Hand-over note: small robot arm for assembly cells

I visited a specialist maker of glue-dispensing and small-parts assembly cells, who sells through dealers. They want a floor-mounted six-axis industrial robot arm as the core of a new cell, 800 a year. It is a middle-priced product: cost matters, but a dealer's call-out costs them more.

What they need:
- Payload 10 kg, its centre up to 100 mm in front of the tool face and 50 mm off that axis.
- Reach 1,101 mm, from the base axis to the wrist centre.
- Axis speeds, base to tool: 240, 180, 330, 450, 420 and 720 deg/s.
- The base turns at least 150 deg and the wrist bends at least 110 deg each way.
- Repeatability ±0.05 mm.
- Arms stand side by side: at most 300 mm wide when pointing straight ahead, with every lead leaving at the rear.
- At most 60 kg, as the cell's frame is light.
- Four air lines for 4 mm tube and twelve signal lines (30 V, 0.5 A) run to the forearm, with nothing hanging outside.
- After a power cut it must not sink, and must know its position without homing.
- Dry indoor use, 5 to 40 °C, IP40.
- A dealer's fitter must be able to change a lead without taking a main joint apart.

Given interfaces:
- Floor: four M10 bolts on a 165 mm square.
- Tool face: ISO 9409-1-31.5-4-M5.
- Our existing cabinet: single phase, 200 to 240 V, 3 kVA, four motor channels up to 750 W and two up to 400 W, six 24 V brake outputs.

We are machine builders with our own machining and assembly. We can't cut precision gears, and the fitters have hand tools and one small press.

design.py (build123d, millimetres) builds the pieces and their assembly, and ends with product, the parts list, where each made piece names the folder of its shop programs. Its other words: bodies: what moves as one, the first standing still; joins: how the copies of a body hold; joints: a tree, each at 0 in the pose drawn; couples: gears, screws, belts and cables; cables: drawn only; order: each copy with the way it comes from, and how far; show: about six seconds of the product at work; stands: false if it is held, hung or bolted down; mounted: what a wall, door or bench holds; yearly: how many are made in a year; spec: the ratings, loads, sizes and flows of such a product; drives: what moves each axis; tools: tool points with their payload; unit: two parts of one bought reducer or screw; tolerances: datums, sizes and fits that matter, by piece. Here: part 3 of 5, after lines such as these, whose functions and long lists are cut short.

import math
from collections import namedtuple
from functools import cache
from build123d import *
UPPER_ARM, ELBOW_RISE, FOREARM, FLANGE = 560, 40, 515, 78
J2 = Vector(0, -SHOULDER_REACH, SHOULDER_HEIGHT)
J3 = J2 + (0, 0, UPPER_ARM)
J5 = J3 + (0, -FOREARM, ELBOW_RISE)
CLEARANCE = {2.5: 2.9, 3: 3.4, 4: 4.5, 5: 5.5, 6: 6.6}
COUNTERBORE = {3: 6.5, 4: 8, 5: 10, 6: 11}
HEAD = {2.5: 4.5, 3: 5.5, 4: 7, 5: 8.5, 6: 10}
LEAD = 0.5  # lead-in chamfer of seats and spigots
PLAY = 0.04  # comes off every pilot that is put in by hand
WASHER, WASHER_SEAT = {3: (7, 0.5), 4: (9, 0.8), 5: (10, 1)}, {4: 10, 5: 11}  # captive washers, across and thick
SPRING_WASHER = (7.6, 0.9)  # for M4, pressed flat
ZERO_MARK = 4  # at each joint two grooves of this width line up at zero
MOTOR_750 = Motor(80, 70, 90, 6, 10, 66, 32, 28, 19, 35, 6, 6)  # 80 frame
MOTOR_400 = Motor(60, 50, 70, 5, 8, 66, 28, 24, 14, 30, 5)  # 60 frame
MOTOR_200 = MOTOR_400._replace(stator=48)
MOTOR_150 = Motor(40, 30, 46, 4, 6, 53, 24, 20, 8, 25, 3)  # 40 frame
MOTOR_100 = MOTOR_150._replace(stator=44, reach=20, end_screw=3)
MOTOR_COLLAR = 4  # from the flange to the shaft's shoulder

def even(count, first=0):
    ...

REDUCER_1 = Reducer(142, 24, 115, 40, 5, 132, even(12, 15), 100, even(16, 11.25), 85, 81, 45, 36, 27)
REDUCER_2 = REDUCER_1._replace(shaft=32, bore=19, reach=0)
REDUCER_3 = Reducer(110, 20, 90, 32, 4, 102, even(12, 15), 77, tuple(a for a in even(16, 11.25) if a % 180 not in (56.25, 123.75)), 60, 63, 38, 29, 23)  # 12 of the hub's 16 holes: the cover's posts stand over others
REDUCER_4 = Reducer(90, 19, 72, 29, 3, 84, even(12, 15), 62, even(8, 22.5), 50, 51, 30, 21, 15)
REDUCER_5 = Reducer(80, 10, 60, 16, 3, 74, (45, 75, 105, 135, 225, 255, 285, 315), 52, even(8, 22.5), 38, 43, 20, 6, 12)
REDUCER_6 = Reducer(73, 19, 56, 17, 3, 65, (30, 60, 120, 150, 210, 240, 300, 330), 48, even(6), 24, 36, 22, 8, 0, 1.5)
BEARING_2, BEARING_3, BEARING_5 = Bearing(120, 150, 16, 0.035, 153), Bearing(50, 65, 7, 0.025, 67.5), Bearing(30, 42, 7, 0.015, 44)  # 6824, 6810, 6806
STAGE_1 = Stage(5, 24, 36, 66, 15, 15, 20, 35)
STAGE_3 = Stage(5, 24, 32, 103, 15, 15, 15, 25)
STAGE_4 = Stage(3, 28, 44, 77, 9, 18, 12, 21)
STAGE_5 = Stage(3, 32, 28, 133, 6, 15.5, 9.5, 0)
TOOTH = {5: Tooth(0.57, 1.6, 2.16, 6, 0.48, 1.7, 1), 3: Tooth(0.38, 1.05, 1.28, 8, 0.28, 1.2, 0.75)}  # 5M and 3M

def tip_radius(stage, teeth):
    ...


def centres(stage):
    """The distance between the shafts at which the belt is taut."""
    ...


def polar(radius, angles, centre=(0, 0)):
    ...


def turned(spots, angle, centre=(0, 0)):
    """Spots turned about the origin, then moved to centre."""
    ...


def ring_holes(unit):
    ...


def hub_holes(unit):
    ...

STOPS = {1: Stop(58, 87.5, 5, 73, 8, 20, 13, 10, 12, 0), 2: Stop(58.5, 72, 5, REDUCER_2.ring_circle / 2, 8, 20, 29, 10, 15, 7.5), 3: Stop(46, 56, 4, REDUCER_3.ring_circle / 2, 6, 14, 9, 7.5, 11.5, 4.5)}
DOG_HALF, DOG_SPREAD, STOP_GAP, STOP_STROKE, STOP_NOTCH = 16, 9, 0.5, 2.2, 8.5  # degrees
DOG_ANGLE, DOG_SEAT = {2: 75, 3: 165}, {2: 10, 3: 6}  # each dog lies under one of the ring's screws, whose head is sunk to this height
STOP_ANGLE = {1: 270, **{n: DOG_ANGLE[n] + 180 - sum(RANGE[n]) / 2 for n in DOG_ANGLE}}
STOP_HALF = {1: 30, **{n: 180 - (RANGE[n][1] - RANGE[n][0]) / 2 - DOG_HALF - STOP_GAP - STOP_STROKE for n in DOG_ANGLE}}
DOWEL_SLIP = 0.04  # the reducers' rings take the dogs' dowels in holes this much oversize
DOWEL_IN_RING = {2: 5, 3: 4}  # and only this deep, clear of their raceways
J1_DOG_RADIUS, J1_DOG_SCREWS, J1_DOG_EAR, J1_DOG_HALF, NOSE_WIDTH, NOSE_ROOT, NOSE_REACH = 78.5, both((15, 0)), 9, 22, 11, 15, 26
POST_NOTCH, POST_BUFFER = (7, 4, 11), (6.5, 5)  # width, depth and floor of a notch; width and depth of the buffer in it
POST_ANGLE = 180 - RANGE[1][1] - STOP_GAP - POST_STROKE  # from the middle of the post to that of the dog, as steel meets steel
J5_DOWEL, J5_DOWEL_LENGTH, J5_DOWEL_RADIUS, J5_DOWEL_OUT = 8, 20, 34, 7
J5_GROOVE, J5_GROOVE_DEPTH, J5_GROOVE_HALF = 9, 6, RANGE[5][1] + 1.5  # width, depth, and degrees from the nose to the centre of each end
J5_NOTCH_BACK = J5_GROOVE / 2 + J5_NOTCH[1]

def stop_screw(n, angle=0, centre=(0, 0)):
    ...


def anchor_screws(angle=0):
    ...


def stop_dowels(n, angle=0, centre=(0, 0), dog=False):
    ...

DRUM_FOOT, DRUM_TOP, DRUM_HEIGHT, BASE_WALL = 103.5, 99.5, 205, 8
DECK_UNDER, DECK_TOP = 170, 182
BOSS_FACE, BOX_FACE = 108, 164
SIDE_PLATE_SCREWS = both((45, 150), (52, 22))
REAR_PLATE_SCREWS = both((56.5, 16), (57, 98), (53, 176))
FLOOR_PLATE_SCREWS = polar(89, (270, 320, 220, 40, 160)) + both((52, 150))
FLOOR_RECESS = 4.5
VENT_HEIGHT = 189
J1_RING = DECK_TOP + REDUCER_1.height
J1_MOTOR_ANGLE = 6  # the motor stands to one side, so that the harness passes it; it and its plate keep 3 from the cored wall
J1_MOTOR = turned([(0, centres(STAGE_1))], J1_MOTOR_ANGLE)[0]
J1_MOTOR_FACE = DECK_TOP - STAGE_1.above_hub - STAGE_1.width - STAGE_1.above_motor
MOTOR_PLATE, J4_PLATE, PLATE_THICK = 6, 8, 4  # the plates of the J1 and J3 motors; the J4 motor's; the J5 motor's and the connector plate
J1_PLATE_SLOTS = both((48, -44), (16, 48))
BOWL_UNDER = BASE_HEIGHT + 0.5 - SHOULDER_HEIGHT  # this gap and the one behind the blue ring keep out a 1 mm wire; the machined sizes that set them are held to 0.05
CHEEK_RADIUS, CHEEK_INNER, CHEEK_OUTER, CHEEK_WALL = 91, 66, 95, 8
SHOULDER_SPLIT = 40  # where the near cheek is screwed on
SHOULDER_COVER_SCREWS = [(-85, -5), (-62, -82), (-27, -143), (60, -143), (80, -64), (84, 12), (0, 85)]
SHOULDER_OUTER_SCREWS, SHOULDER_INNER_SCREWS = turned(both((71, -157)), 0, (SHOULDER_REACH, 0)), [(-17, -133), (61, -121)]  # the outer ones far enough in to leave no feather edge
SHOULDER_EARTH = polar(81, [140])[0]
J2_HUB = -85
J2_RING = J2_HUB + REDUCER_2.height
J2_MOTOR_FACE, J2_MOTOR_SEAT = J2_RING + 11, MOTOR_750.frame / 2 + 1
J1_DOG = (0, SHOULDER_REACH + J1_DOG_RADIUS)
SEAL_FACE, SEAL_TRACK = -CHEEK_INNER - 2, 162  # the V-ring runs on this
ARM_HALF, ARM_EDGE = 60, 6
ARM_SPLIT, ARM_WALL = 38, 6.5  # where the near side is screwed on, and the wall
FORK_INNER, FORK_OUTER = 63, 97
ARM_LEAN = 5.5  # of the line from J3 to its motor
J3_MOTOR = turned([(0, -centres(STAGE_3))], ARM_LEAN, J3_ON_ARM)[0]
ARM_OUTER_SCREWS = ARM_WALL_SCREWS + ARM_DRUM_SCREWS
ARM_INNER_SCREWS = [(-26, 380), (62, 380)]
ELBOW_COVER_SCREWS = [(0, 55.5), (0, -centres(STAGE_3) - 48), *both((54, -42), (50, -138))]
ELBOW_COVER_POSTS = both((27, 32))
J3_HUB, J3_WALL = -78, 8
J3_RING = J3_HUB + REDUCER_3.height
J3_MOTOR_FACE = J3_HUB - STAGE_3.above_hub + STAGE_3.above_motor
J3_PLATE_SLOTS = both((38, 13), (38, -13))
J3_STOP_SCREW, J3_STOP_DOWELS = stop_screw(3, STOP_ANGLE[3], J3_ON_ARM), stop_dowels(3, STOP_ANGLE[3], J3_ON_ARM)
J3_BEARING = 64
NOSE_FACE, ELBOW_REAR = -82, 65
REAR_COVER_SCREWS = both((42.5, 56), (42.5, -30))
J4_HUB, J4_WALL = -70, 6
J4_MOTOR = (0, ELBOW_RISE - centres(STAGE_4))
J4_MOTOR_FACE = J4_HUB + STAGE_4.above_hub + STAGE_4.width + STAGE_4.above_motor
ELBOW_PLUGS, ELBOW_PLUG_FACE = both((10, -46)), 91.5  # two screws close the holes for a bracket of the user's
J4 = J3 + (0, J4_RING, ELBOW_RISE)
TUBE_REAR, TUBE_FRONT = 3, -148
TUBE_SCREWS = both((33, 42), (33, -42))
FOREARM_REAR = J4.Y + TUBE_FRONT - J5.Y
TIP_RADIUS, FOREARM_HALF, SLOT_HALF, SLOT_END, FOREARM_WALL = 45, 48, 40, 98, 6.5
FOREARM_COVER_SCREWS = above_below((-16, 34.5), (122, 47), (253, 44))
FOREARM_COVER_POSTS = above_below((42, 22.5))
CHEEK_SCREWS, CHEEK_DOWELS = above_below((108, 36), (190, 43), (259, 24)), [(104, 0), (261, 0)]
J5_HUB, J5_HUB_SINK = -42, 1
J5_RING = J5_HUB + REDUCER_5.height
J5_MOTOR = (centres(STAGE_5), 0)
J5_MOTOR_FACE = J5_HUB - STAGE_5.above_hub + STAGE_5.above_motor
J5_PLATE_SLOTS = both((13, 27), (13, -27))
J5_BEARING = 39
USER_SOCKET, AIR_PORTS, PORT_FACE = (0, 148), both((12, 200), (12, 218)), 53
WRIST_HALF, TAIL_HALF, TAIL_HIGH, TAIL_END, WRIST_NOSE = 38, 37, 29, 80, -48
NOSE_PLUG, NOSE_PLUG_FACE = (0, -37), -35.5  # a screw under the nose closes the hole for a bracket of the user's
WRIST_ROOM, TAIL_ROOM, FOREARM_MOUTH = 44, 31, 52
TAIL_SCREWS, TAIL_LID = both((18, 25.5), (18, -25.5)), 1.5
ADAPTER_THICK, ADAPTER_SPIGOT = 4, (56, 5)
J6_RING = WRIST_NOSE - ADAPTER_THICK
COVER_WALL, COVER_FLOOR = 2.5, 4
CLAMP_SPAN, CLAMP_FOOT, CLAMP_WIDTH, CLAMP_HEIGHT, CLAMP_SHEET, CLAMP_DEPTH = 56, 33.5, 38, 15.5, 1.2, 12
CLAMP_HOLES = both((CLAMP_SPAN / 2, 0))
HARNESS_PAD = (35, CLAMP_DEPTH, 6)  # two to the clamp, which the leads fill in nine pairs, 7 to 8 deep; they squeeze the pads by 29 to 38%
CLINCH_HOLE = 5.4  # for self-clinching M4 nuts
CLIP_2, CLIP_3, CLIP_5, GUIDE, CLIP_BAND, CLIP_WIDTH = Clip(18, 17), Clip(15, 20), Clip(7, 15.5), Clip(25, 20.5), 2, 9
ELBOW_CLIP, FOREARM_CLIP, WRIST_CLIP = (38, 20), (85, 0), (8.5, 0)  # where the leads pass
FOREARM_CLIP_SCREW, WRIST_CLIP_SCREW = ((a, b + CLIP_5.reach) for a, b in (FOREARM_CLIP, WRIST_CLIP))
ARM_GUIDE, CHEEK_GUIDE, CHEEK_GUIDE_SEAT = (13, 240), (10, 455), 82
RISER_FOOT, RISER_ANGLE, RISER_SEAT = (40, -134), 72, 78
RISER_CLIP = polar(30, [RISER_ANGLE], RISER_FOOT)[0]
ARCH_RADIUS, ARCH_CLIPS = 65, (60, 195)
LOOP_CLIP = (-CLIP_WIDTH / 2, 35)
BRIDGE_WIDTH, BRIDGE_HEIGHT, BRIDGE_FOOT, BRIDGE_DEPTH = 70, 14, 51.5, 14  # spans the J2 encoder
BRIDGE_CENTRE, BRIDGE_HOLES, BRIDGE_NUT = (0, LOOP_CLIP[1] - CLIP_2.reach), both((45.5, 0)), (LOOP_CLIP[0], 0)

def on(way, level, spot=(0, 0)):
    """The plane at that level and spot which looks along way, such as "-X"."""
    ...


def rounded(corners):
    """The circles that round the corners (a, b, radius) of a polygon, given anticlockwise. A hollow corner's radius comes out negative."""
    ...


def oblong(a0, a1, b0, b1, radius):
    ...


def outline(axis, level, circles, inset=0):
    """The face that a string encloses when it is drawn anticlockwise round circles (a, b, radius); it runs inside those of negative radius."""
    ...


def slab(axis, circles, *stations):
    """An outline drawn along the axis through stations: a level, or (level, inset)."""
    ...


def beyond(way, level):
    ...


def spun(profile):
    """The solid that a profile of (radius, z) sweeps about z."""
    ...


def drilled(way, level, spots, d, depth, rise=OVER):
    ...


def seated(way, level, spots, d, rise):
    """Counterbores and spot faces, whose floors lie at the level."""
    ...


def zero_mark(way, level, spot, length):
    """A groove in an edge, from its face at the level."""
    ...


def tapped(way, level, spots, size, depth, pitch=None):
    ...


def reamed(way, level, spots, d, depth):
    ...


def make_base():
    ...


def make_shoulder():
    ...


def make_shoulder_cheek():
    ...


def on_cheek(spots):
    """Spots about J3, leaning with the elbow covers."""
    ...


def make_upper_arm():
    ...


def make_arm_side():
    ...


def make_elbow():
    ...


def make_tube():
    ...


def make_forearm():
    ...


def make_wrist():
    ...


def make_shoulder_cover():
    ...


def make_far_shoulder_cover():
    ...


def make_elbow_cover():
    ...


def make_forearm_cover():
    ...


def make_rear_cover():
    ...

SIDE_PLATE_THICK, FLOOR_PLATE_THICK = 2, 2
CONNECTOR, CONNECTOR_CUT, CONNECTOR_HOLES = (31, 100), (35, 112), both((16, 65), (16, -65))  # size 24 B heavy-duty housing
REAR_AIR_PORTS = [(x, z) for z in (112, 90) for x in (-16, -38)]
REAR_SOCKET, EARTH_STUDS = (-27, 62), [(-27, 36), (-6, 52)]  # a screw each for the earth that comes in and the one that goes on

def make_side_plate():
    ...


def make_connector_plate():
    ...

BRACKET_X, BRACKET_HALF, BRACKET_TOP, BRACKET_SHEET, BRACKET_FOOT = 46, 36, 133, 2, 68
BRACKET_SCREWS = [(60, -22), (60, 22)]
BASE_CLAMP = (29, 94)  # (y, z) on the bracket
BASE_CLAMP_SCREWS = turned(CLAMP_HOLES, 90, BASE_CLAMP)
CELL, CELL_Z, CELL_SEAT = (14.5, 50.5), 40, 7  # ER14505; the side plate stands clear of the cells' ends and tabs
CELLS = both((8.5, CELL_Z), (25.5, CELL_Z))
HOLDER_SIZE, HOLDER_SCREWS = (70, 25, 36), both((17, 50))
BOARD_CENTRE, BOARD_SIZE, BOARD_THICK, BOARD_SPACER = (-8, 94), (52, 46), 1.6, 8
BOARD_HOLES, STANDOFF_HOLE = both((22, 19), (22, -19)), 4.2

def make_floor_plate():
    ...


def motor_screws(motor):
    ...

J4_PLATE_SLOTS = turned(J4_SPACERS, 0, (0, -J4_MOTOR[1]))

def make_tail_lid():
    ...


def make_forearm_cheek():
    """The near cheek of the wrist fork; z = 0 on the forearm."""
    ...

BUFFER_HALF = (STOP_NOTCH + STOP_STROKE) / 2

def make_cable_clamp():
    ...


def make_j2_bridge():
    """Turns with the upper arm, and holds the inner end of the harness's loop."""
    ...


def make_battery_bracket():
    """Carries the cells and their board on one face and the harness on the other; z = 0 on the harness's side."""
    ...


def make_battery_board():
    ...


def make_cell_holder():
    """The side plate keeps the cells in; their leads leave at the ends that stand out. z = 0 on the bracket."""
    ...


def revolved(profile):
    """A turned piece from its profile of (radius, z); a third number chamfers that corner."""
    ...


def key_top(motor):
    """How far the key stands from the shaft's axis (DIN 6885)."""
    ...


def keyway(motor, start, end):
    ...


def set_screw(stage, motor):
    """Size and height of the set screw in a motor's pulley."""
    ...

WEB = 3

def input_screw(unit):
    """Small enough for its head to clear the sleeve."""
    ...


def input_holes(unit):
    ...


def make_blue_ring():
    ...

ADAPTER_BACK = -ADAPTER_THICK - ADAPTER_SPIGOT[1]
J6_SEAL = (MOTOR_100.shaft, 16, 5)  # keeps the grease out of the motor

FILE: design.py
ADAPTER_PROFILE = [(MOTOR_100.pilot / 2, ADAPTER_BACK, LEAD), ((ADAPTER_SPIGOT[0] - PLAY) / 2, ADAPTER_BACK, LEAD), ((ADAPTER_SPIGOT[0] - PLAY) / 2, -ADAPTER_THICK), (REDUCER_6.outer / 2, -ADAPTER_THICK), (REDUCER_6.outer / 2, 0),
                   ((REDUCER_6.shaft - PLAY) / 2, 0), ((REDUCER_6.shaft - PLAY) / 2, 2, LEAD), (J6_SEAL[1] / 2, 2), (J6_SEAL[1] / 2, ADAPTER_BACK + 3.5), (MOTOR_100.pilot / 2, ADAPTER_BACK + 3.5)]


def make_j6_adapter():
    """Centres the J6 motor and reducer on each other and in the wrist; z = 0 on the reducer."""
    with BuildPart() as adapter:
        add(revolved(ADAPTER_PROFILE))
        drilled("-Z", -ADAPTER_THICK, ring_holes(REDUCER_6), CLEARANCE[3], ADAPTER_THICK + 1, 1)
        tapped("-Z", ADAPTER_BACK, motor_screws(MOTOR_100), 4, 1.5 - ADAPTER_BACK)
    return adapter.part


# ISO 9409-1-31.5-4-M5
TOOL_CIRCLE, TOOL_SPIGOT, TOOL_RECESS, TOOL_RECESS_DEPTH, TOOL_PIN = 31.5, 40, 20, 5.5, 5
TOOL_THICK = FLANGE + J6_RING - REDUCER_6.height
TOOL_PROFILE = [(0, 2), (REDUCER_6.pilot / 2, 2), (REDUCER_6.pilot / 2, 0, LEAD), (REDUCER_6.hub / 2 - 0.3, 0), (REDUCER_6.hub / 2 - 0.3, TOOL_THICK - 3, LEAD), (TOOL_SPIGOT / 2, TOOL_THICK - 3), (TOOL_SPIGOT / 2, TOOL_THICK, LEAD),
                (TOOL_RECESS / 2, TOOL_THICK, LEAD), (TOOL_RECESS / 2, TOOL_THICK - TOOL_RECESS_DEPTH), (0, TOOL_THICK - TOOL_RECESS_DEPTH)]


def make_tool_flange():
    with BuildPart() as flange:
        add(revolved(TOOL_PROFILE))
        seated("+Z", TOOL_THICK - 6, hub_holes(REDUCER_6), 6, 4)
        drilled("+Z", TOOL_THICK - 6, hub_holes(REDUCER_6), CLEARANCE[3], TOOL_THICK - 5)
        tapped("+Z", TOOL_THICK, polar(TOOL_CIRCLE / 2, even(4, 45)), 5, TOOL_THICK + 2)
        reamed("+Z", TOOL_THICK, polar(TOOL_CIRCLE / 2, [90]), TOOL_PIN, TOOL_THICK + 1)
        zero_mark("+Z", TOOL_THICK - 3, (0, REDUCER_6.hub / 2), 2)
    return flange.part


def socket(size, depth, top):
    return Pos(0, 0, top - depth) * Solid.extrude(Face(Wire.make_polygon([(*spot, 0) for spot in polar(size / math.sqrt(3), even(6))])), (0, 0, depth + 1))


def shank(size, length, top=0):
    return [(0, top - length), (0.385 * size, top - length), (size / 2, top - length + 0.12 * size), (size / 2, top)]


@cache
def cap_screw(size, length):
    """ISO 4762."""
    head = HEAD[size] / 2
    with BuildPart() as screw:
        add(spun([*shank(size, length), (head, 0), (head, 0.9 * size), (0.9 * head, size), (0, size)]))
        add(socket({2.5: 2, 3: 2.5, 4: 3, 5: 4, 6: 5}[size], 0.55 * size, size), mode=Mode.SUBTRACT)
    return screw.part


@cache
def washer_screw(size, length):
    """ISO 10644: a cap screw with a captive, hardened washer; z = 0 under the washer."""
    across, thick = WASHER[size]
    with BuildPart() as screw:
        add(Pos(0, 0, thick) * cap_screw(size, length))
        Cylinder(across / 2, thick, align=(Align.CENTER, Align.CENTER, Align.MIN))
    return screw.part

@cache
def earth_screw(size, length):
    """DIN 6900-3: a cap screw with a captive spring washer over a plain one; z = 0 under them."""
    (across, thick), (spring_across, spring) = WASHER[size], SPRING_WASHER
    with BuildPart() as screw:
        add(Pos(0, 0, thick + spring) * cap_screw(size, length))
        Cylinder(spring_across / 2, thick + spring, align=(Align.CENTER, Align.CENTER, Align.MIN))
        Cylinder(across / 2, thick, align=(Align.CENTER, Align.CENTER, Align.MIN))
    return screw.part


@cache
def button_screw(size, length):
    """ISO 7380."""
    head, high = 0.95 * size, 0.55 * size
    with BuildPart() as screw:
        add(spun([*shank(size, length), (head, 0), (head, 0.15 * high), (0.9 * head, 0.4 * high), (0.41 * head, high), (0, high)]))
        add(socket({3: 2, 4: 2.5, 5: 3}[size], 0.6 * high, high), mode=Mode.SUBTRACT)
    return screw.part


@cache
def grub_screw(size):
    """ISO 4026, 5 long."""
    return spun([*shank(size, 5), (0, 0)]) - socket(size / 2, 2, 0)


@cache
def dowel(d, length):
    """ISO 2338; those of the stops are hardened, ISO 8734."""
    return revolved([(0, 0), (d / 2, 0, d / 10), (d / 2, length, d / 10), (0, length)])


@cache
def ring(bore, outer, high):
    return revolved([(bore / 2, 0), (outer / 2, 0), (outer / 2, high), (bore / 2, high)])


O_RING_CORD, O_RING_GROOVE, FLANGE_O_RING, RUBBER_GRIP = 1.5, 1.15, 15, 0.2


def o_ring_bore(unit):
    return unit.hub - 6


def o_ring(bore):
    return Solid.make_torus((bore + O_RING_CORD) / 2, O_RING_CORD / 2)


def tolerance_ring(bearing):
    return ring(bearing.outer - 0.02, bearing.seat + 0.02, bearing.width - 1)


def bearing_rings(bearing):
    pitch, middle = (bearing.bore + bearing.outer) / 4, bearing.width / 2
    track = lambda r: [(r, 0), (r, middle - 1.5), (r + 1, middle), (r, middle + 1.5), (r, bearing.width)]
    return [revolved([(seat / 2, 0, 0.3), *track(r), (seat / 2, bearing.width, 0.3)]) for seat, r in ((bearing.bore, pitch - 0.05), (bearing.outer, pitch))]


# ---------------------------------------------------------------- servo motors: z = 0 on the flange, the shaft along +z
def brake_radius(motor):
    return motor.frame / 2 - motor.frame // 20 + 1


def encoder_flat(motor):
    return 0.4 * motor.frame - 12.5


def plug_places(motor):
    """The power and the encoder plug sit in the back of the brake, beside the encoder's cap, with their latches outward."""
    aside = 0.2 * motor.frame - 3
    return [Pos(encoder_flat(motor) + 5.5, y, -motor.stator - motor.brake) for y in (aside, -aside - 3.5)]


# Each plug: its sizes along x and y, and the side of its keys and latch. The power plug has two rows of three poles at 4.2 pitch, the encoder plug two of four at 2;
# neither enters the other's socket. Their hoods let the lead out at the back or at the side.
POWER_PLUG, ENCODER_PLUG = (9.6, 13.8, 1), (10, 6, -1)
PLUG_GRIP, PLUG_IN, PLUG_OUT = 0.04, 9, 10


def keyed_plug(wide, long, side, less=0):
    with BuildPart() as plug:
        with BuildSketch(Plane.XY.offset(-PLUG_OUT)) as keyed:
            Rectangle(wide - less, long - less)
            chamfer(keyed.vertices().group_by(Axis.Y)[-1 if side > 0 else 0], 1.5)
        extrude(amount=PLUG_IN + PLUG_OUT)
        with Locations((0, side * long / 2, -PLUG_OUT / 2)):
            Box(4, 4, PLUG_OUT - 2)
    return plug.part


def motor_stator(motor):
    journal, rotor = motor.shaft / 2 + 2.05, motor.frame / 4 + 0.5
    with BuildPart() as stator:
        with BuildSketch():
            Rectangle(motor.frame, motor.frame)
            Circle(motor.circle / 2 + 0.8 * motor.screw, mode=Mode.INTERSECT)
        extrude(amount=-motor.stator)
        with BuildSketch(Plane.XY.offset(-motor.flange)):
            with PolarLocations(motor.circle / 2 + 4, 4, 45):
                SlotCenterToCenter(8, HEAD[motor.screw] + 1)
        extrude(amount=-motor.stator, mode=Mode.SUBTRACT)
        with Locations(*motor_screws(motor)):
            Hole(CLEARANCE[motor.screw] / 2)
        add(revolved([(0, 0), ((motor.pilot - PLAY) / 2, 0), ((motor.pilot - PLAY) / 2, 3, LEAD), (0, 3)]))
        add(spun([(0, 4), (journal, 4), (journal, -9), (rotor, -9), (rotor, 5 - motor.stator), (journal, 5 - motor.stator), (journal, -motor.stator - 1), (0, -motor.stator - 1)]), mode=Mode.SUBTRACT)
    return stator.part


def motor_rotor(motor):
    journal, magnets, tail = motor.shaft / 2 + 2, motor.frame / 4, -motor.stator - motor.brake - motor.encoder / 2
    disc, shaft = -motor.stator - motor.brake / 3, (motor.shaft - 0.01) / 2
    with BuildPart() as rotor:
        add(revolved([(0, tail), (2.5, tail), (2.5, disc - 3), (0.35 * motor.frame, disc - 3), (0.35 * motor.frame, disc), (journal, disc), (journal, 5.2 - motor.stator), (magnets, 5.2 - motor.stator), (magnets, -9.2),
                      (journal, -9.2), (journal, MOTOR_COLLAR), (shaft, MOTOR_COLLAR), (shaft, motor.reach, LEAD), (0, motor.reach)]))
        add(Pos(0, 0.01 - motor.key / 2, 12) * Solid.make_box(key_top(motor), motor.key - 0.02, motor.reach - 14))
        if motor.end_screw:
            with Locations((0, 0, motor.reach)):
                Hole(motor.end_screw / 2, 3 * motor.end_screw)
    return rotor.part


def motor_brake(motor):
    front, back, disc, lining = -motor.stator, -motor.stator - motor.brake, -motor.stator - motor.brake / 3, 0.35 * motor.frame + 0.5
    with BuildPart() as brake:
        add(revolved([(motor.shaft / 2 + 2.5, front), (brake_radius(motor), front), (brake_radius(motor), back, 1), (3, back), (3, disc - 3.2), (lining, disc - 3.2), (lining, disc + 0.2), (motor.shaft / 2 + 2.5, disc + 0.2)]))
        add([place * keyed_plug(*plug, PLUG_GRIP) for place, plug in zip(plug_places(motor), (POWER_PLUG, ENCODER_PLUG))], mode=Mode.SUBTRACT)
    return brake.part


def motor_encoder(motor):
    front, radius = -motor.stator - motor.brake, brake_radius(motor) - 2
    with BuildPart() as encoder:
        add(revolved([(3, front), (radius, front), (radius, front - motor.encoder, 2), (0, front - motor.encoder), (0, front - motor.encoder / 2 - 0.5), (3, front - motor.encoder / 2 - 0.5)]))
        add(beyond("+X", encoder_flat(motor)), mode=Mode.SUBTRACT)
    return encoder.part


# ---------------------------------------------------------------- strain wave units: z = 0 on the ring's face, the hub's face at z = height
DIAPHRAGM = 3
SEALING_CAP = (16, 4)  # closes the way to the J2 motor's end screw
CUP_PLUG = (0.05, 4, 0.5)  # grip, length and wall of the plug that keeps the grease in the J5 input shaft; the blind pulley lies over it
FLANGE_GROOVE = TOOL_PROFILE[0][1] - O_RING_GROOVE  # floor of the groove in the J6 pilot, above the hub's face
SHAFT_END = {2: MOTOR_750.reach - (J2_MOTOR_FACE - J2_RING), 6: MOTOR_100.reach + ADAPTER_BACK}
WAVE_WEB = {2: 6, 6: 2}


def raceway(unit, gap):
    """The V in which the crossed rollers run."""
    middle, radius = (DIAPHRAGM + min(unit.ring, unit.height)) / 2, unit.hub / 2 + gap
    return [(radius, middle - 2), (radius + 2, middle), (radius, middle + 2)]


def reducer_ring(unit, dog=None):
    """The J2 and J3 rings are ordered with dowel holes for their dogs, the J6 ring with a zero mark."""
    # The J5 ring is open as wide as the input shaft, so that an anvil backs the shaft while its plug is pressed in
    hole, outer, cup, seal = (unit.bore if unit.reach and unit != REDUCER_5 else unit.shaft) / 2, (unit.outer - PLAY) / 2, unit.teeth / 2, (o_ring_bore(unit) + O_RING_CORD) / 2
    with BuildPart() as flexspline:
        add(revolved([(hole, 0), (seal - 1, 0), (seal - 1, O_RING_GROOVE), (seal + 1, O_RING_GROOVE), (seal + 1, 0), (outer, 0, LEAD), (outer, unit.ring, 0.3), (unit.hub / 2 + 0.05, unit.ring), *raceway(unit, 0.05)[::-1],
                      (unit.hub / 2 + 0.05, DIAPHRAGM), (cup, DIAPHRAGM), (cup, unit.height - 4), (cup - 0.8, unit.height - 4), (cup - 0.8, DIAPHRAGM), (hole, DIAPHRAGM)]))
        with Locations(*ring_holes(unit)):
            Hole(CLEARANCE[unit.screw] / 2)
        if dog:
            with Locations(*((*spot, unit.ring) for spot in stop_dowels(dog, -DOG_ANGLE[dog], dog=True))):
                Hole((STOPS[dog].dowel + DOWEL_SLIP) / 2, DOWEL_IN_RING[dog])
        if unit == REDUCER_6:
            with Locations((0, unit.outer / 2, unit.ring)):
                Box(unit.outer - unit.hub - 4, ZERO_MARK / 2, 2, rotation=(0, 0, 90), mode=Mode.SUBTRACT)
    return flexspline.part


def hub_thread(unit):
    return 2 * unit.screw + 2


def reducer_hub(unit):
    hole, pilot, top = unit.shaft / 2 + 0.05 if unit.reach else SEALING_CAP[0] / 2 if unit == REDUCER_2 else 6, (unit.pilot - PLAY) / 2, unit.height + unit.pilot_height
    with BuildPart() as spline:
        add(revolved([(unit.teeth / 2 + 0.05, DIAPHRAGM + 0.5), (unit.hub / 2, DIAPHRAGM + 0.5), *raceway(unit, 0), (unit.hub / 2, unit.height, LEAD), (pilot, unit.height), (pilot, top, LEAD), (hole, top),
                      (hole, unit.height - 3.5), (unit.teeth / 2 + 0.05, unit.height - 3.5)]))
        with Locations(*((*spot, unit.height) for spot in hub_holes(unit))):
            Hole(unit.screw / 2, hub_thread(unit))
        if unit == REDUCER_6:
            add(Pos(0, 0, unit.height + FLANGE_GROOVE) * ring(FLANGE_O_RING - 0.5, FLANGE_O_RING + 3.5, 2), mode=Mode.SUBTRACT)
    return spline.part


def reducer_wave(unit):
    """A wave generator on a shaft of its own, which carries the pulley."""
    shaft, cam, lip, end = (unit.shaft - PLAY) / 2, unit.teeth / 2 - 0.85, unit.height - 4, unit.height + unit.reach
    with BuildPart() as wave:
        add(revolved([(unit.bore / 2, DIAPHRAGM + 0.3, LEAD), (shaft, DIAPHRAGM + 0.3), (shaft, lip - unit.teeth // 8), (cam, lip - unit.teeth // 8), (cam, lip), (shaft, lip), (shaft, end, 0.3), (unit.bore / 2, end)]))
        with Locations(*((*spot, end) for spot in input_holes(unit))):
            Hole(input_screw(unit) / 2, 7)
    return wave.part


def keyed_wave(n, unit, motor):
    """A wave generator that is keyed on the motor's shaft and drawn onto its end by a screw. The J2 hub reaches through the ring, whose lip seal runs on it."""
    shaft, cam, lip, start = (unit.shaft - PLAY) / 2, unit.teeth / 2 - 0.85, unit.height - 4, 0 if n == 2 else DIAPHRAGM + 0.3
    hole, seat = CLEARANCE[motor.end_screw] / 2, SHAFT_END[n] + WAVE_WEB[n]
    with BuildPart() as wave:
        add(revolved([(unit.bore / 2, start, LEAD), (shaft, start), (shaft, lip - unit.teeth // 8), (cam, lip - unit.teeth // 8), (cam, lip), (hole, lip), (hole, SHAFT_END[n]), (unit.bore / 2, SHAFT_END[n])]))
        add([keyway(motor, -1, SHAFT_END[n]), slab("Z", [(0, 0, COUNTERBORE[motor.end_screw] / 2)], seat, lip + 1)], mode=Mode.SUBTRACT)
    return wave.part


def make_cup_plug():
    """Its rim lies at z = 0."""
    grip, long, wall = CUP_PLUG
    radius = (REDUCER_5.bore + grip) / 2
    return revolved([(0, -long), (radius, -long, LEAD), (radius, 0), (radius - wall, 0), (radius - wall, wall - long), (0, wall - long)])


def belt(stage):
    """The band of a toothed belt, round the reducer's pulley at the origin and the motor's on -y; its teeth are left out."""
    wheels = [(0, 0, tip_radius(stage, stage.reducer)), (0, -centres(stage), tip_radius(stage, stage.motor))]
    with BuildPart() as band:
        with BuildSketch():
            add(outline("Z", 0, wheels, -TOOTH[stage.pitch].back))
            add(outline("Z", 0, wheels), mode=Mode.SUBTRACT)
        extrude(amount=stage.width)
    return band.part


# ---------------------------------------------------------------- seals, pads and fittings
def make_v_ring():
    """V-140 L, 8 wide as fitted."""
    bore, top, wide = REDUCER_2.outer / 2 - 1.5, REDUCER_2.outer / 2 + 6.5, -SEAL_FACE - ARM_HALF + 0.6
    return revolved([(bore, 0), (top, 0), (top, 5), (top - 3.5, 5), (top, wide - 0.8), (top, wide), (top - 1.5, wide), (bore, 5)])


def pad(long, wide, thick):
    return Box(long, wide, thick, align=(Align.CENTER, Align.CENTER, Align.MIN))


def make_clinch_nut():
    return revolved([(2, -0.9), (CLINCH_HOLE / 2, -0.9), (CLINCH_HOLE / 2, 0), (3.95, 0), (3.95, 2), (2, 2)])


def p_clip(size):
    """DIN 3016. z = 0 on its seat; the leads run along y over the origin, and its screw lies toward +x."""
    radius = size.bore / 2 + CLIP_BAND
    with BuildPart() as clip:
        add(slab("Y", [(0, radius, radius)], -CLIP_WIDTH / 2, CLIP_WIDTH / 2))
        add(slab("Z", oblong(-1, size.reach + CLIP_WIDTH / 2, -CLIP_WIDTH / 2, CLIP_WIDTH / 2, 0.5), 0, CLIP_BAND))
        add(slab("Y", [(0, radius + 0.01, size.bore / 2)], -CLIP_WIDTH, CLIP_WIDTH), mode=Mode.SUBTRACT)
        with Locations((size.reach, 0)):
            Hole(CLEARANCE[4] / 2)
    return clip.part


def make_nut():
    """ISO 4032 M4."""
    with BuildPart() as nut:
        with BuildSketch():
            RegularPolygon(3.5, 6, major_radius=False)
            Circle(2, mode=Mode.SUBTRACT)
        extrude(amount=3.2)
    return nut.part


TERMINAL_THICK, TERMINAL_REACH, TERMINAL_BARREL = 1, 13, 1.8


def make_ring_terminal():
    with BuildPart() as terminal:
        add(slab("Z", [(0, 0, 4), (7, 0, 1.2)], 0, TERMINAL_THICK))
        add(slab("X", [(0, TERMINAL_BARREL + 0.1, TERMINAL_BARREL)], 5.5, TERMINAL_REACH))
        Hole(2.15)
    return terminal.part


SPACER_LENGTH, SPACER_STUD = J4_MOTOR_FACE - J4_PLATE - J4_HUB - J4_WALL, 6


def make_hex_spacer():
    with BuildPart() as spacer:
        with BuildSketch():
            RegularPolygon(4, 6, major_radius=False)
        extrude(amount=SPACER_LENGTH)
        add(spun([*shank(4, SPACER_STUD), (0, 0)]))
        with Locations((0, 0, SPACER_LENGTH)):
            Hole(2, 10)
    return spacer.part


FITTING_THREAD = 8


def fitting(thread, across, barrel, high, bore):
    """An air union or a signal socket that is screwed into a wall; z = 0 on the wall."""
    with BuildPart() as body:
        with BuildSketch():
            RegularPolygon(across / 2, 6, major_radius=False)
        extrude(amount=3)
        add(revolved([(0, -FITTING_THREAD), (thread / 2, -FITTING_THREAD, LEAD), (thread / 2, 1), (barrel / 2, 1), (barrel / 2, high, LEAD), (0, high)]))
        with Locations((0, 0, high)):
            Hole(bore / 2, None if bore == 4 else high - 1)
    return body.part


USER_PLUG, USER_PLUG_IN, USER_PLUG_OUT = 9, 5, 8


def user_plug(less=0):
    """Goes into the back of a user socket, with a flat as its key; z = 0 on the wall."""
    with BuildPart() as plug:
        add(slab("Z", [(0, 0, (USER_PLUG - less) / 2)], -FITTING_THREAD - USER_PLUG_OUT, USER_PLUG_IN - FITTING_THREAD))
        add(beyond("+X", (USER_PLUG - less) / 2 - 1), mode=Mode.SUBTRACT)
    return plug.part


def make_user_socket():
    return fitting(12, 16, 11, 12, 8.2) - user_plug(PLUG_GRIP)


CONNECTOR_INSERT = 18  # how far the contacts reach into the base, from the plate's outer face


def make_connector():
    wide, long = CONNECTOR_CUT
    with BuildPart() as housing:
        add(slab("Z", oblong(-21.5, 21.5, -70, 70, 5), 0, 4))
        add(slab("Z", oblong(-wide / 2, wide / 2, -long / 2, long / 2, 4), 4, 20))
        add(slab("Z", oblong(1 - wide / 2, wide / 2 - 1, 2 - long / 2, long / 2 - 2, 3), -CONNECTOR_INSERT, 0))
        add(slab("Z", oblong(3 - wide / 2, wide / 2 - 3, 3 - long / 2, long / 2 - 3, 2), 14, 21), mode=Mode.SUBTRACT)
        with Locations(*CONNECTOR_HOLES):
            Hole(CLEARANCE[4] / 2)
        with Locations((0, 0, 14)):
            with GridLocations(7, 8, 3, 12):
                Hole(1.2, 5)
    return housing.part


def make_connector_latch():
    cheek = rounded([(22, 8, 3), (46, 8, 3), (50, 29, 3), (15, 37, 3), (15, 24, 3)])
    inner = CONNECTOR_CUT[0] / 2
    with BuildPart() as latch:
        add([slab("X", cheek, side * inner, side * (inner + 2)) for side in (1, -1)])
        add(slab("X", [(45, 26, 2.5)], -inner - 1, inner + 1))
    return latch.part


def make_cell():
    return revolved([(0, 0), (CELL[0] / 2, 0, LEAD), (CELL[0] / 2, CELL[1], LEAD), (0, CELL[1])])


# ================================================================ where things stand
FLOOR, AT_J2, AT_J3, AT_J4, AT_J5 = Location(), Pos(J2), Pos(J3), Pos(J4), Pos(J5)


def stand(origin, way, level, spot=(0, 0), turn=0):
    return origin * on(way, level, spot).location * Rot(0, 0, turn)


def stands(origin, way, level, spots):
    return [stand(origin, way, level, spot) for spot in spots]


REDUCERS = {1: REDUCER_1, 2: REDUCER_2, 3: REDUCER_3, 4: REDUCER_4, 5: REDUCER_5, 6: REDUCER_6}
MOTORS = {1: MOTOR_750, 2: MOTOR_750, 3: MOTOR_400, 4: MOTOR_200, 5: MOTOR_150, 6: MOTOR_100}
STAGES = {1: STAGE_1, 3: STAGE_3, 4: STAGE_4, 5: STAGE_5}
RING = {1: stand(FLOOR, "-Z", J1_RING), 2: stand(AT_J2, "-X", J2_RING), 3: stand(AT_J3, "-X", J3_RING), 4: stand(AT_J4, "+Y", 0), 5: stand(AT_J5, "-X", J5_RING), 6: stand(AT_J5, "-Y", J6_RING)}
HUB = {n: RING[n] * Rot(0, 0, -ARM_LEAN * (n == 3)) for n in RING}
HUB_FACE = {n: HUB[n] * Pos(0, 0, REDUCERS[n].height) for n in RING}
PLATE = {1: stand(FLOOR, "+Z", J1_MOTOR_FACE, J1_MOTOR, J1_MOTOR_ANGLE), 3: stand(AT_J2, "-X", J3_MOTOR_FACE, J3_MOTOR, -ARM_LEAN), 4: stand(AT_J3, "-Y", J4_MOTOR_FACE, J4_MOTOR),
         5: stand(AT_J5, "-X", J5_MOTOR_FACE, J5_MOTOR, -90)}
MOTOR = {1: PLATE[1] * Rot(0, 0, -90), 2: stand(AT_J2, "-X", J2_MOTOR_FACE, turn=-90), 3: PLATE[3] * Rot(0, 0, -90), 4: PLATE[4] * Rot(0, 0, 90), 5: PLATE[5], 6: RING[6] * Pos(0, 0, ADAPTER_BACK) * Rot(0, 0, 180)}
BELT = {n: HUB_FACE[n] * Pos(0, 0, STAGES[n].above_hub) * Rot(0, 0, turn) for n, turn in ((1, -J1_MOTOR_ANGLE), (3, 180), (4, 180), (5, 90))}
PLUGS = [MOTOR[n] * place for n in MOTORS for place in plug_places(MOTORS[n])]
PANEL = Plane.XZ.offset(-BOX_FACE - PLATE_THICK).location
PANEL_FACE = BOX_FACE + PLATE_THICK
BRACKET = stand(FLOOR, "+X", BRACKET_X)
BRACKET_FACE = BRACKET_X + BRACKET_SHEET
BOARD = stand(FLOOR, "+X", BRACKET_X + BOARD_SPACER, BOARD_CENTRE)
USER_SOCKETS = [stand(FLOOR, "+Y", PANEL_FACE, REAR_SOCKET), stand(AT_J5, "+Z", PORT_FACE, USER_SOCKET)]
# A clamp and seven clips grip the harness on both sides of each joint that it crosses, so that no plug feels the motion; each lies under a cover or a lid.
# Inside the upper arm it only passes two loose guides, so a lead is drawn out and in with both forks closed.
CLAMP = stand(FLOOR, "-X", BRACKET_X, BASE_CLAMP, 90)
BRIDGE = stand(AT_J2, "+X", CHEEK_INNER + BEARING_2.width, BRIDGE_CENTRE)
CLIP = {"J2": stand(AT_J2, "+X", CHEEK_INNER + BEARING_2.width + BRIDGE_HEIGHT + CLAMP_SHEET, LOOP_CLIP, -90), "riser": stand(AT_J2, "+X", RISER_SEAT, RISER_CLIP, RISER_ANGLE + 90),
        **{name: stand(AT_J2, "+X", CHEEK_OUTER, *polar(ARCH_RADIUS, [angle]), angle) for name, angle in zip(("arch", "loop"), ARCH_CLIPS)},
        "arm": stand(AT_J2, "-X", ARM_SPLIT, ARM_GUIDE), "cheek": stand(AT_J2, "+X", CHEEK_GUIDE_SEAT, CHEEK_GUIDE), "elbow": stand(AT_J3, "+Y", J4_MOTOR_FACE + SPACER_LENGTH, ELBOW_CLIP, 180),
        "forearm": stand(AT_J5, "+X", FOREARM_HALF, FOREARM_CLIP, 90), "wrist": stand(AT_J5, "-Y", TAIL_END, WRIST_CLIP, 90)}
CLIP_SIZE = dict(zip(CLIP, (CLIP_2, CLIP_2, CLIP_2, CLIP_2, GUIDE, GUIDE, CLIP_3, CLIP_5, CLIP_5)))
BEARINGS = {2: BEARING_2, 3: BEARING_3, 5: BEARING_5}
BEARING_AT = {2: stand(AT_J2, "+X", CHEEK_INNER), 3: stand(AT_J3, "+X", J3_BEARING), 5: stand(AT_J5, "+X", J5_BEARING)}
DOG = {1: stand(AT_J2, "+Y", J1_DOG[1] - STOPS[1].dog / 2, (0, BOWL_UNDER)), **{n: RING[n] * Pos(0, 0, REDUCERS[n].ring) * Rot(0, 0, -DOG_ANGLE[n]) for n in DOG_ANGLE}}
STOP = {1: stand(FLOOR, "+Z", DECK_TOP, turn=STOP_ANGLE[1]), 2: stand(AT_J2, "+X", J2_HUB, turn=STOP_ANGLE[2]), 3: stand(AT_J3, "+X", J3_HUB, turn=STOP_ANGLE[3])}
BUFFERS = {1: [STOP[1] * Rot(0, 0, side * POST_ANGLE) * Pos(J1_DOG_RADIUS, -side * (NOSE_WIDTH / 2 + POST_NOTCH[1]), POST_NOTCH[2]) * Rot(0, 0, 90 - 90 * side) for side in (1, -1)],
           **{n: [STOP[n] * Rot(0, 0, side * (STOP_HALF[n] - STOP_NOTCH + BUFFER_HALF)) for side in (1, -1)] for n in DOG_ANGLE},
           5: [stand(AT_J5, "+X", WRIST_HALF - J5_GROOVE_DEPTH, turn=180 + side * J5_GROOVE_HALF) * Pos(J5_DOWEL_RADIUS, side * J5_NOTCH_BACK) * Rot(0, 0, 90 + 90 * side) for side in (1, -1)]}
TERMINALS = [*(stand(FLOOR, "-Y", BOX_FACE, spot, turn) for spot, turn in zip(EARTH_STUDS, (0, 90))), stand(AT_J2, "+X", CHEEK_OUTER, SHOULDER_EARTH, 30)]


def on_part(place, level, spots, upside_down=False):
    return [place * Pos(*spot, level) * Rot(180 * upside_down, 0, 0) for spot in spots]


def ring_fixing(n):
    """All of a ring's screws but one that holds a dog."""
    taken = stop_screw(n, -DOG_ANGLE[n]) if n in DOG_ANGLE else []
    return on_part(RING[n], REDUCERS[n].ring, [spot for spot in ring_holes(REDUCERS[n]) if all(math.dist(spot, other) > 1 for other in taken)])


def dowels_of(n, dog=False):
    return on_part((DOG if dog else STOP)[n], -DOWEL_IN_RING[n] if dog else -STOPS[n].dowel_length / 2, stop_dowels(n, dog=dog))


def clip_fixing(*names):
    return [CLIP[name] * Pos(CLIP_SIZE[name].reach, 0, CLIP_BAND) for name in names]


def end_fixing(n):
    return on_part(RING[n], SHAFT_END[n] + WAVE_WEB[n], [(0, 0)])


def motor_fixing(n):
    return on_part(MOTOR[n], -MOTORS[n].flange, motor_screws(MOTORS[n]), True)


def pulley_fixing(n):
    return on_part(HUB_FACE[n], REDUCERS[n].reach + WEB, input_holes(REDUCERS[n]))


def set_screw_place(n):
    return [MOTOR[n] * on("+Y", MOTORS[n].shaft / 2 + 5, (0, set_screw(STAGES[n], MOTORS[n])[1])).location]


SLOTTED = {1: on_part(PLATE[1], 0, J1_PLATE_SLOTS, True), 3: on_part(PLATE[3], MOTOR_PLATE, J3_PLATE_SLOTS), 4: on_part(PLATE[4], 0, J4_PLATE_SLOTS, True), 5: stands(AT_J5, "+X", J5_MOTOR_FACE, turned(J5_PLATE_SLOTS, 0, J5_MOTOR))}
CAP, CAPTIVE, SPRUNG, BUTTON, GRUB = "ISO4762", "ISO10644", "DIN6900-3", "ISO7380", "ISO4026"
# Every set of screws: standard, thread, length, the body that it belongs to, and where the heads bear.
# Cap screws are class 12.9. All but those of covers, lids, earths and the cell holder go in with thread locker, which also seals the tapped holes that go through.
# Each earth screw holds one terminal on a bare, masked seat, and its spring washer locks it; those of the connector plate go into steel clinch nuts.
# The hub screws' washers press the castings with under 150 MPa; at that preload the J2 and J3 hubs hold 770 and 300 N m.
SCREWS = {
    "J1 ring screw": (CAP, 5, 35, "shoulder", ring_fixing(1)),
    "J1 dog screw": (CAP, 6, 20, "shoulder", stands(AT_J2, "-Z", BOWL_UNDER - J1_DOG_EAR, turned(J1_DOG_SCREWS, 0, J1_DOG))),
    "J1 anchor screw": (CAP, 5, 12, "base", on_part(STOP[1], STOPS[1].thick - STOPS[1].screw, anchor_screws())),
    "J1 hub screw": (CAPTIVE, 5, 20, "base", stands(FLOOR, "-Z", DECK_UNDER, hub_holes(REDUCER_1))),
    "J1 pulley screw": (CAP, 3, 8, "J1 input", pulley_fixing(1)),
    "J1 motor screw": (CAP, 6, 16, "base", motor_fixing(1)),
    "J1 set screw": (GRUB, 4, 5, "J1 rotor", set_screw_place(1)),
    "J1 plate screw": (CAPTIVE, 5, 16, "base", SLOTTED[1]),
    "Vent screw": (BUTTON, 5, 8, "base", stands(FLOOR, "-Y", -DRUM_TOP + 1.5, [(0, VENT_HEIGHT)])),
    "Bracket screw": (BUTTON, 4, 6, "base", stands(FLOOR, "-Z", FLOOR_RECESS - FLOOR_PLATE_THICK, BRACKET_SCREWS)),
    "Holder screw": (BUTTON, 3, 10, "base", stands(FLOOR, "-X", BRACKET_X, HOLDER_SCREWS)),
    "Board screw": (BUTTON, 3, 6, "base", on_part(BOARD, BOARD_THICK, BOARD_HOLES)),
    "Base clamp screw": (BUTTON, 4, 6, "base", stands(FLOOR, "+X", BRACKET_FACE, BASE_CLAMP_SCREWS)),
    "Floor plate screw": (BUTTON, 4, 10, "base", stands(FLOOR, "-Z", FLOOR_RECESS - FLOOR_PLATE_THICK, FLOOR_PLATE_SCREWS)),
    "Connector screw": (CAP, 4, 8, "base", stands(FLOOR, "+Y", PANEL_FACE + 4, turned(CONNECTOR_HOLES, 0, CONNECTOR))),
    "Earth screw": (SPRUNG, 4, 10, "base", [place * Pos(0, 0, TERMINAL_THICK) for place in TERMINALS[:2]]),
    "Shoulder earth screw": (SPRUNG, 4, 10, "shoulder", on_part(TERMINALS[2], TERMINAL_THICK, [(0, 0)])),
    "Connector plate screw": (BUTTON, 4, 10, "base", stands(FLOOR, "+Y", PANEL_FACE, REAR_PLATE_SCREWS)),
    "Side plate screw": (BUTTON, 4, 8, "base", stands(FLOOR, "+X", BOSS_FACE + SIDE_PLATE_THICK, SIDE_PLATE_SCREWS)),
    "J2 ring screw": (CAP, 5, 35, "upper arm", ring_fixing(2)),
    "J2 dog screw": (CAP, 5, 45, "upper arm", on_part(DOG[2], DOG_SEAT[2], stop_screw(2))),
    "J2 stop screw": (CAP, 5, 20, "shoulder", stands(AT_J2, "-X", -CHEEK_OUTER, stop_screw(2, STOP_ANGLE[2]))),
    "J2 motor screw": (CAP, 6, 20, "upper arm", motor_fixing(2)),
    "J2 end screw": (CAP, 6, 16, "J2 rotor", end_fixing(2)),
    "Bridge screw": (BUTTON, 4, 8, "upper arm", on_part(BRIDGE, CLAMP_SHEET, BRIDGE_HOLES)),
    "J2 clip screw": (BUTTON, 4, 6, "upper arm", clip_fixing("J2")),
    "J2 hub screw": (CAPTIVE, 5, 20, "shoulder", stands(AT_J2, "-X", -CHEEK_OUTER, hub_holes(REDUCER_2))),
    "Shoulder outer screw": (CAP, 6, 25, "shoulder", stands(AT_J2, "+X", SHOULDER_SPLIT + 13, SHOULDER_OUTER_SCREWS)),
    "Shoulder inner screw": (CAP, 6, 45, "shoulder", stands(AT_J2, "+X", SHOULDER_SPLIT + 33, SHOULDER_INNER_SCREWS)),
    "Shoulder clamp screw": (BUTTON, 4, 8, "shoulder", clip_fixing("riser", "arch", "loop")),
    "Shoulder cover screw": (CAP, 4, 12, "shoulder", stands(AT_J2, "+X", CHEEK_OUTER + COVER_FLOOR, SHOULDER_COVER_SCREWS) + stands(AT_J2, "-X", -CHEEK_OUTER - COVER_FLOOR, SHOULDER_COVER_SCREWS)),
    "J3 ring screw": (CAP, 4, 30, "elbow", ring_fixing(3)),
    "J3 dog screw": (CAP, 4, 35, "elbow", on_part(DOG[3], DOG_SEAT[3], stop_screw(3))),
    "J3 stop screw": (CAP, 4, 14, "upper arm", stands(AT_J2, "-X", J3_HUB - J3_WALL, J3_STOP_SCREW)),
    "J3 hub screw": (CAPTIVE, 4, 16, "upper arm", on_part(HUB_FACE[3], J3_WALL, hub_holes(REDUCER_3))),
    "J3 pulley screw": (CAP, 3, 8, "J3 input", pulley_fixing(3)),
    "J3 motor screw": (CAP, 5, 14, "upper arm", motor_fixing(3)),
    "J3 set screw": (GRUB, 4, 5, "J3 rotor", set_screw_place(3)),
    "J3 plate screw": (CAPTIVE, 4, 14, "upper arm", SLOTTED[3]),

    "Arm outer screw": (CAP, 5, 25, "upper arm", stands(AT_J2, "+X", ARM_SPLIT + 13, ARM_OUTER_SCREWS)),
    "Arm inner screw": (CAP, 5, 45, "upper arm", stands(AT_J2, "+X", ARM_SPLIT + 32, ARM_INNER_SCREWS)),
    "Arm clamp screw": (BUTTON, 4, 8, "upper arm", clip_fixing("arm", "cheek")),
    "Elbow cover screw": (CAP, 4, 12, "upper arm", [place for way, side in (("+X", 1), ("-X", -1)) for place in stands(AT_J2, way, side * (FORK_OUTER + COVER_FLOOR), on_cheek(ELBOW_COVER_SCREWS + ELBOW_COVER_POSTS))]),
    "J4 ring screw": (CAP, 3, 25, "forearm", on_part(RING[4], REDUCER_4.ring, ring_holes(REDUCER_4))),
    "J4 hub screw": (CAPTIVE, 3, 12, "elbow", on_part(HUB_FACE[4], J4_WALL, hub_holes(REDUCER_4))),
    "J4 pulley screw": (CAP, 2.5, 8, "J4 input", pulley_fixing(4)),
    "J4 motor screw": (CAP, 5, 16, "elbow", motor_fixing(4)),
    "J4 set screw": (GRUB, 4, 5, "J4 rotor", set_screw_place(4)),
    "J4 plate screw": (CAPTIVE, 4, 16, "elbow", SLOTTED[4]),
    "Elbow clip screw": (CAP, 4, 10, "elbow", clip_fixing("elbow")),
    "Elbow top screw": (BUTTON, 4, 6, "elbow", stands(AT_J3, "+Z", ELBOW_PLUG_FACE, ELBOW_PLUGS)),
    "Rear cover screw": (CAP, 4, 12, "elbow", stands(AT_J3, "+Y", ELBOW_REAR + COVER_FLOOR, REAR_COVER_SCREWS)),
    "Tube screw": (CAP, 5, 25, "forearm", stands(AT_J4, "+Y", TUBE_FRONT + 15, TUBE_SCREWS)),
    "J5 ring screw": (CAP, 3, 16, "wrist", on_part(RING[5], REDUCER_5.ring, ring_holes(REDUCER_5))),
    "J5 hub screw": (CAP, 3, 12, "forearm", stands(AT_J5, "-X", -FOREARM_HALF + J5_HUB_SINK, hub_holes(REDUCER_5))),
    "J5 pulley screw": (CAP, 3, 8, "J5 input", pulley_fixing(5)),
    "J5 motor screw": (CAP, 4, 10, "forearm", motor_fixing(5)),
    "J5 set screw": (GRUB, 3, 5, "J5 rotor", set_screw_place(5)),
    "J5 plate screw": (CAPTIVE, 4, 12, "forearm", SLOTTED[5]),
    "Forearm clip screw": (BUTTON, 4, 8, "forearm", clip_fixing("forearm")),
    "Cheek screw": (CAP, 4, 12, "forearm", stands(AT_J5, "+X", FOREARM_HALF - 4, CHEEK_SCREWS)),
    "Forearm cover screw": (CAP, 3, 10, "forearm", [place for way, side in (("+X", 1), ("-X", -1)) for place in stands(AT_J5, way, side * (FOREARM_HALF + COVER_FLOOR), FOREARM_COVER_SCREWS + FOREARM_COVER_POSTS)]),
    "J6 motor screw": (CAP, 4, 12, "wrist", motor_fixing(6)),
    "J6 end screw": (CAP, 3, 8, "J6 rotor", end_fixing(6)),
    "J6 ring screw": (CAP, 3, 30, "wrist", on_part(RING[6], REDUCER_6.ring, ring_holes(REDUCER_6))),
    "Flange screw": (CAP, 3, 8, "flange", on_part(HUB_FACE[6], TOOL_THICK - 6, hub_holes(REDUCER_6))),
    "Nose screw": (BUTTON, 4, 6, "wrist", stands(AT_J5, "-Z", NOSE_PLUG_FACE, [NOSE_PLUG])),
    "Tail screw": (BUTTON, 3, 8, "wrist", stands(AT_J5, "+Y", TAIL_END + TAIL_LID, TAIL_SCREWS)),
    "Wrist clip screw": (BUTTON, 4, 8, "wrist", stands(AT_J5, "+Y", TAIL_END + TAIL_LID, [WRIST_CLIP_SCREW])),
}


def screws(name):
    standard, size, length, _, places = SCREWS[name]
    screw = grub_screw(size) if standard == GRUB else {CAP: cap_screw, CAPTIVE: washer_screw, SPRUNG: earth_screw, BUTTON: button_screw}[standard](size, length)
    return [place * screw for place in places]


def each(places, piece):
    return [place * piece for place in places]


if __name__ == "__main__":
    elbow_cover, forearm_cover = make_elbow_cover(), make_forearm_cover()
    bearing_2, bearing_3, bearing_5 = bearing_rings(BEARING_2), bearing_rings(BEARING_3), bearing_rings(BEARING_5)
    assembly = Compound(children=[
        FLOOR * make_base(),  # Base-1
        stand(FLOOR, "+X", BOSS_FACE) * make_side_plate(),  # Side plate-1
        PANEL * make_connector_plate(),  # Connector plate-1
        Pos(0, 0, FLOOR_RECESS - FLOOR_PLATE_THICK) * make_floor_plate(),  # Floor plate-1
        BRACKET * make_battery_bracket(),  # Battery bracket-1
        stand(FLOOR, "+X", BRACKET_FACE) * make_cell_holder(),  # Cell holder-1
        BOARD * make_battery_board(),  # Battery board-1
        *each(on_part(BRACKET, 0, turned(BOARD_HOLES, 0, BOARD_CENTRE)), ring(3, STANDOFF_HOLE, BOARD_SPACER)),  # Standoff
        *each(stands(FLOOR, "+X", BRACKET_FACE + CELL_SEAT, CELLS), make_cell()),  # Cell
        stand(FLOOR, "+Y", PANEL_FACE, CONNECTOR) * make_connector(),  # Connector-1
        *each([stand(FLOOR, "+Y", PANEL_FACE, CONNECTOR, turn) for turn in (0, 180)], make_connector_latch()),  # Connector latch
        *each(stands(FLOOR, "+Y", PANEL_FACE, REAR_AIR_PORTS) + stands(AT_J5, "+Z", PORT_FACE, AIR_PORTS), fitting(8, 10, 7.5, 4.5, 4)),  # Air union
        *each(USER_SOCKETS, make_user_socket()),  # User socket
        *each(USER_SOCKETS, user_plug()),  # User plug
        CLAMP * make_cable_clamp(),  # Cable clamp-1
        *each([CLAMP, CLAMP * Pos(0, 0, CLAMP_HEIGHT - HARNESS_PAD[2])], pad(*HARNESS_PAD)),  # Harness pad
        stand(AT_J5, "+Y", FOREARM_REAR - 12) * ring(13, FOREARM_MOUTH + 4, 14),  # Harness bush-1
        BRIDGE * make_j2_bridge(),  # J2 bridge-1
        *each([CLIP["J2"], CLIP["riser"], CLIP["arch"], CLIP["loop"]], p_clip(CLIP_2)),  # J2 clip
        *each([CLIP["arm"], CLIP["cheek"]], p_clip(GUIDE)),  # Harness guide
        CLIP["elbow"] * p_clip(CLIP_3),  # Elbow clip-1
        *each([CLIP["forearm"], CLIP["wrist"]], p_clip(CLIP_5)),  # Small clip
        *each(clip_fixing("wrist"), make_nut()),  # Clip nut
        *each(stands(FLOOR, "+Z", FLOOR_RECESS + BRACKET_SHEET, BRACKET_SCREWS) + on_part(CLAMP, CLAMP_SHEET, CLAMP_HOLES) + on_part(BRIDGE, BRIDGE_HEIGHT, [BRIDGE_NUT], True) + stands(FLOOR, "+Y", PANEL_FACE, EARTH_STUDS), make_clinch_nut()),  # Clinch nut
        *each(TERMINALS, make_ring_terminal()),  # Ring terminal
        AT_J2 * make_shoulder(),  # Shoulder-1
        AT_J2 * make_shoulder_cheek(),  # Shoulder cheek-1
        stand(AT_J2, "+X", CHEEK_OUTER) * make_shoulder_cover(),  # Shoulder cover-1
        stand(AT_J2, "-X", -CHEEK_OUTER, turn=180) * make_far_shoulder_cover(),  # Far shoulder cover-1
        AT_J2 * make_upper_arm(),  # Upper arm-1
        AT_J2 * make_arm_side(),  # Arm side-1
        stand(AT_J3, "+X", FORK_OUTER, turn=ARM_LEAN) * elbow_cover,  # Elbow cover-1
        stand(AT_J3, "-X", -FORK_OUTER, turn=180 - ARM_LEAN) * elbow_cover,  # Elbow cover-2
        AT_J3 * make_elbow(),  # Elbow-1
        stand(AT_J3, "+Y", ELBOW_REAR, turn=180) * make_rear_cover(),  # Rear cover-1
        RING[4] * make_blue_ring(),  # Blue ring-1
        AT_J4 * make_tube(),  # Extension tube-1
        AT_J5 * make_forearm(),  # Forearm-1
        stand(AT_J5, "+X", SLOT_HALF) * make_forearm_cheek(),  # Forearm cheek-1
        stand(AT_J5, "+X", FOREARM_HALF) * forearm_cover,  # Forearm cover-1
        stand(AT_J5, "-X", -FOREARM_HALF) * forearm_cover,  # Forearm cover-2
        AT_J5 * make_wrist(),  # Wrist body-1
        stand(AT_J5, "+Y", TAIL_END) * make_tail_lid(),  # Tail lid-1
        RING[6] * make_j6_adapter(),  # J6 adapter-1
        HUB_FACE[6] * make_tool_flange(),  # Tool flange-1
        RING[1] * reducer_ring(REDUCER_1),  # J1 flexspline-1
        HUB[1] * reducer_hub(REDUCER_1),  # J1 circular spline-1
        HUB[1] * reducer_wave(REDUCER_1),  # J1 wave generator-1
        RING[2] * reducer_ring(REDUCER_2, 2),  # J2 flexspline-1
        HUB[2] * reducer_hub(REDUCER_2),  # J2 circular spline-1
        HUB[2] * Rot(0, 0, -90) * keyed_wave(2, REDUCER_2, MOTOR_750),  # J2 wave generator-1
        RING[3] * reducer_ring(REDUCER_3, 3),  # J3 flexspline-1
        HUB[3] * reducer_hub(REDUCER_3),  # J3 circular spline-1
        HUB[3] * reducer_wave(REDUCER_3),  # J3 wave generator-1
        RING[4] * reducer_ring(REDUCER_4),  # J4 flexspline-1
        HUB[4] * reducer_hub(REDUCER_4),  # J4 circular spline-1
        HUB[4] * reducer_wave(REDUCER_4),  # J4 wave generator-1
        RING[5] * reducer_ring(REDUCER_5),  # J5 flexspline-1
        HUB[5] * reducer_hub(REDUCER_5),  # J5 circular spline-1
        HUB[5] * reducer_wave(REDUCER_5),  # J5 wave generator-1
        RING[6] * reducer_ring(REDUCER_6),  # J6 flexspline-1
        HUB[6] * reducer_hub(REDUCER_6),  # J6 circular spline-1
        HUB[6] * Rot(0, 0, 180) * keyed_wave(6, REDUCER_6, MOTOR_100),  # J6 wave generator-1
        *each([RING[n] * Pos(0, 0, O_RING_GROOVE - O_RING_CORD / 2) for n in (1, 2)], o_ring(o_ring_bore(REDUCER_1))),  # Size 32 O-ring
        RING[3] * Pos(0, 0, O_RING_GROOVE - O_RING_CORD / 2) * o_ring(o_ring_bore(REDUCER_3)),  # Size 25 O-ring-1
        RING[4] * Pos(0, 0, O_RING_GROOVE - O_RING_CORD / 2) * o_ring(o_ring_bore(REDUCER_4)),  # Size 20 O-ring-1
        RING[5] * Pos(0, 0, O_RING_GROOVE - O_RING_CORD / 2) * o_ring(o_ring_bore(REDUCER_5)),  # Size 17 O-ring-1
        RING[6] * Pos(0, 0, O_RING_GROOVE - O_RING_CORD / 2) * o_ring(o_ring_bore(REDUCER_6)),  # Size 14 O-ring-1
        HUB_FACE[6] * Pos(0, 0, FLANGE_GROOVE + O_RING_CORD / 2) * o_ring(FLANGE_O_RING),  # Flange O-ring-1
        RING[6] * Pos(0, 0, ADAPTER_BACK + MOTOR_COLLAR + 0.5) * ring(J6_SEAL[0] - RUBBER_GRIP, J6_SEAL[1] + RUBBER_GRIP, J6_SEAL[2]),  # J6 shaft seal-1
        HUB_FACE[2] * Pos(0, 0, REDUCER_2.pilot_height - SEALING_CAP[1]) * ring(0, SEALING_CAP[0] + RUBBER_GRIP, SEALING_CAP[1]),  # Sealing cap-1
        HUB_FACE[5] * Pos(0, 0, REDUCER_5.reach - 0.5) * make_cup_plug(),  # J5 plug-1
        stand(AT_J2, "-X", -ARM_HALF) * make_v_ring(),  # V-ring seal-1
        *each([MOTOR[1], MOTOR[2]], motor_stator(MOTOR_750)),  # 750 W stator
        *each([MOTOR[1], MOTOR[2]], motor_rotor(MOTOR_750)),  # 750 W rotor
        *each([MOTOR[1], MOTOR[2]], motor_brake(MOTOR_750)),  # 750 W brake
        *each([MOTOR[1], MOTOR[2]], motor_encoder(MOTOR_750)),  # 750 W encoder
        MOTOR[3] * motor_stator(MOTOR_400),  # 400 W stator-1
        MOTOR[3] * motor_rotor(MOTOR_400),  # 400 W rotor-1
        MOTOR[3] * motor_brake(MOTOR_400),  # 400 W brake-1
        MOTOR[3] * motor_encoder(MOTOR_400),  # 400 W encoder-1
        MOTOR[4] * motor_stator(MOTOR_200),  # 200 W stator-1
        MOTOR[4] * motor_rotor(MOTOR_200),  # 200 W rotor-1
        MOTOR[4] * motor_brake(MOTOR_200),  # 200 W brake-1
        MOTOR[4] * motor_encoder(MOTOR_200),  # 200 W encoder-1
        MOTOR[5] * motor_stator(MOTOR_150),  # 150 W stator-1
        MOTOR[6] * motor_stator(MOTOR_100),  # 100 W stator-1
        MOTOR[5] * motor_rotor(MOTOR_150),  # 150 W rotor-1
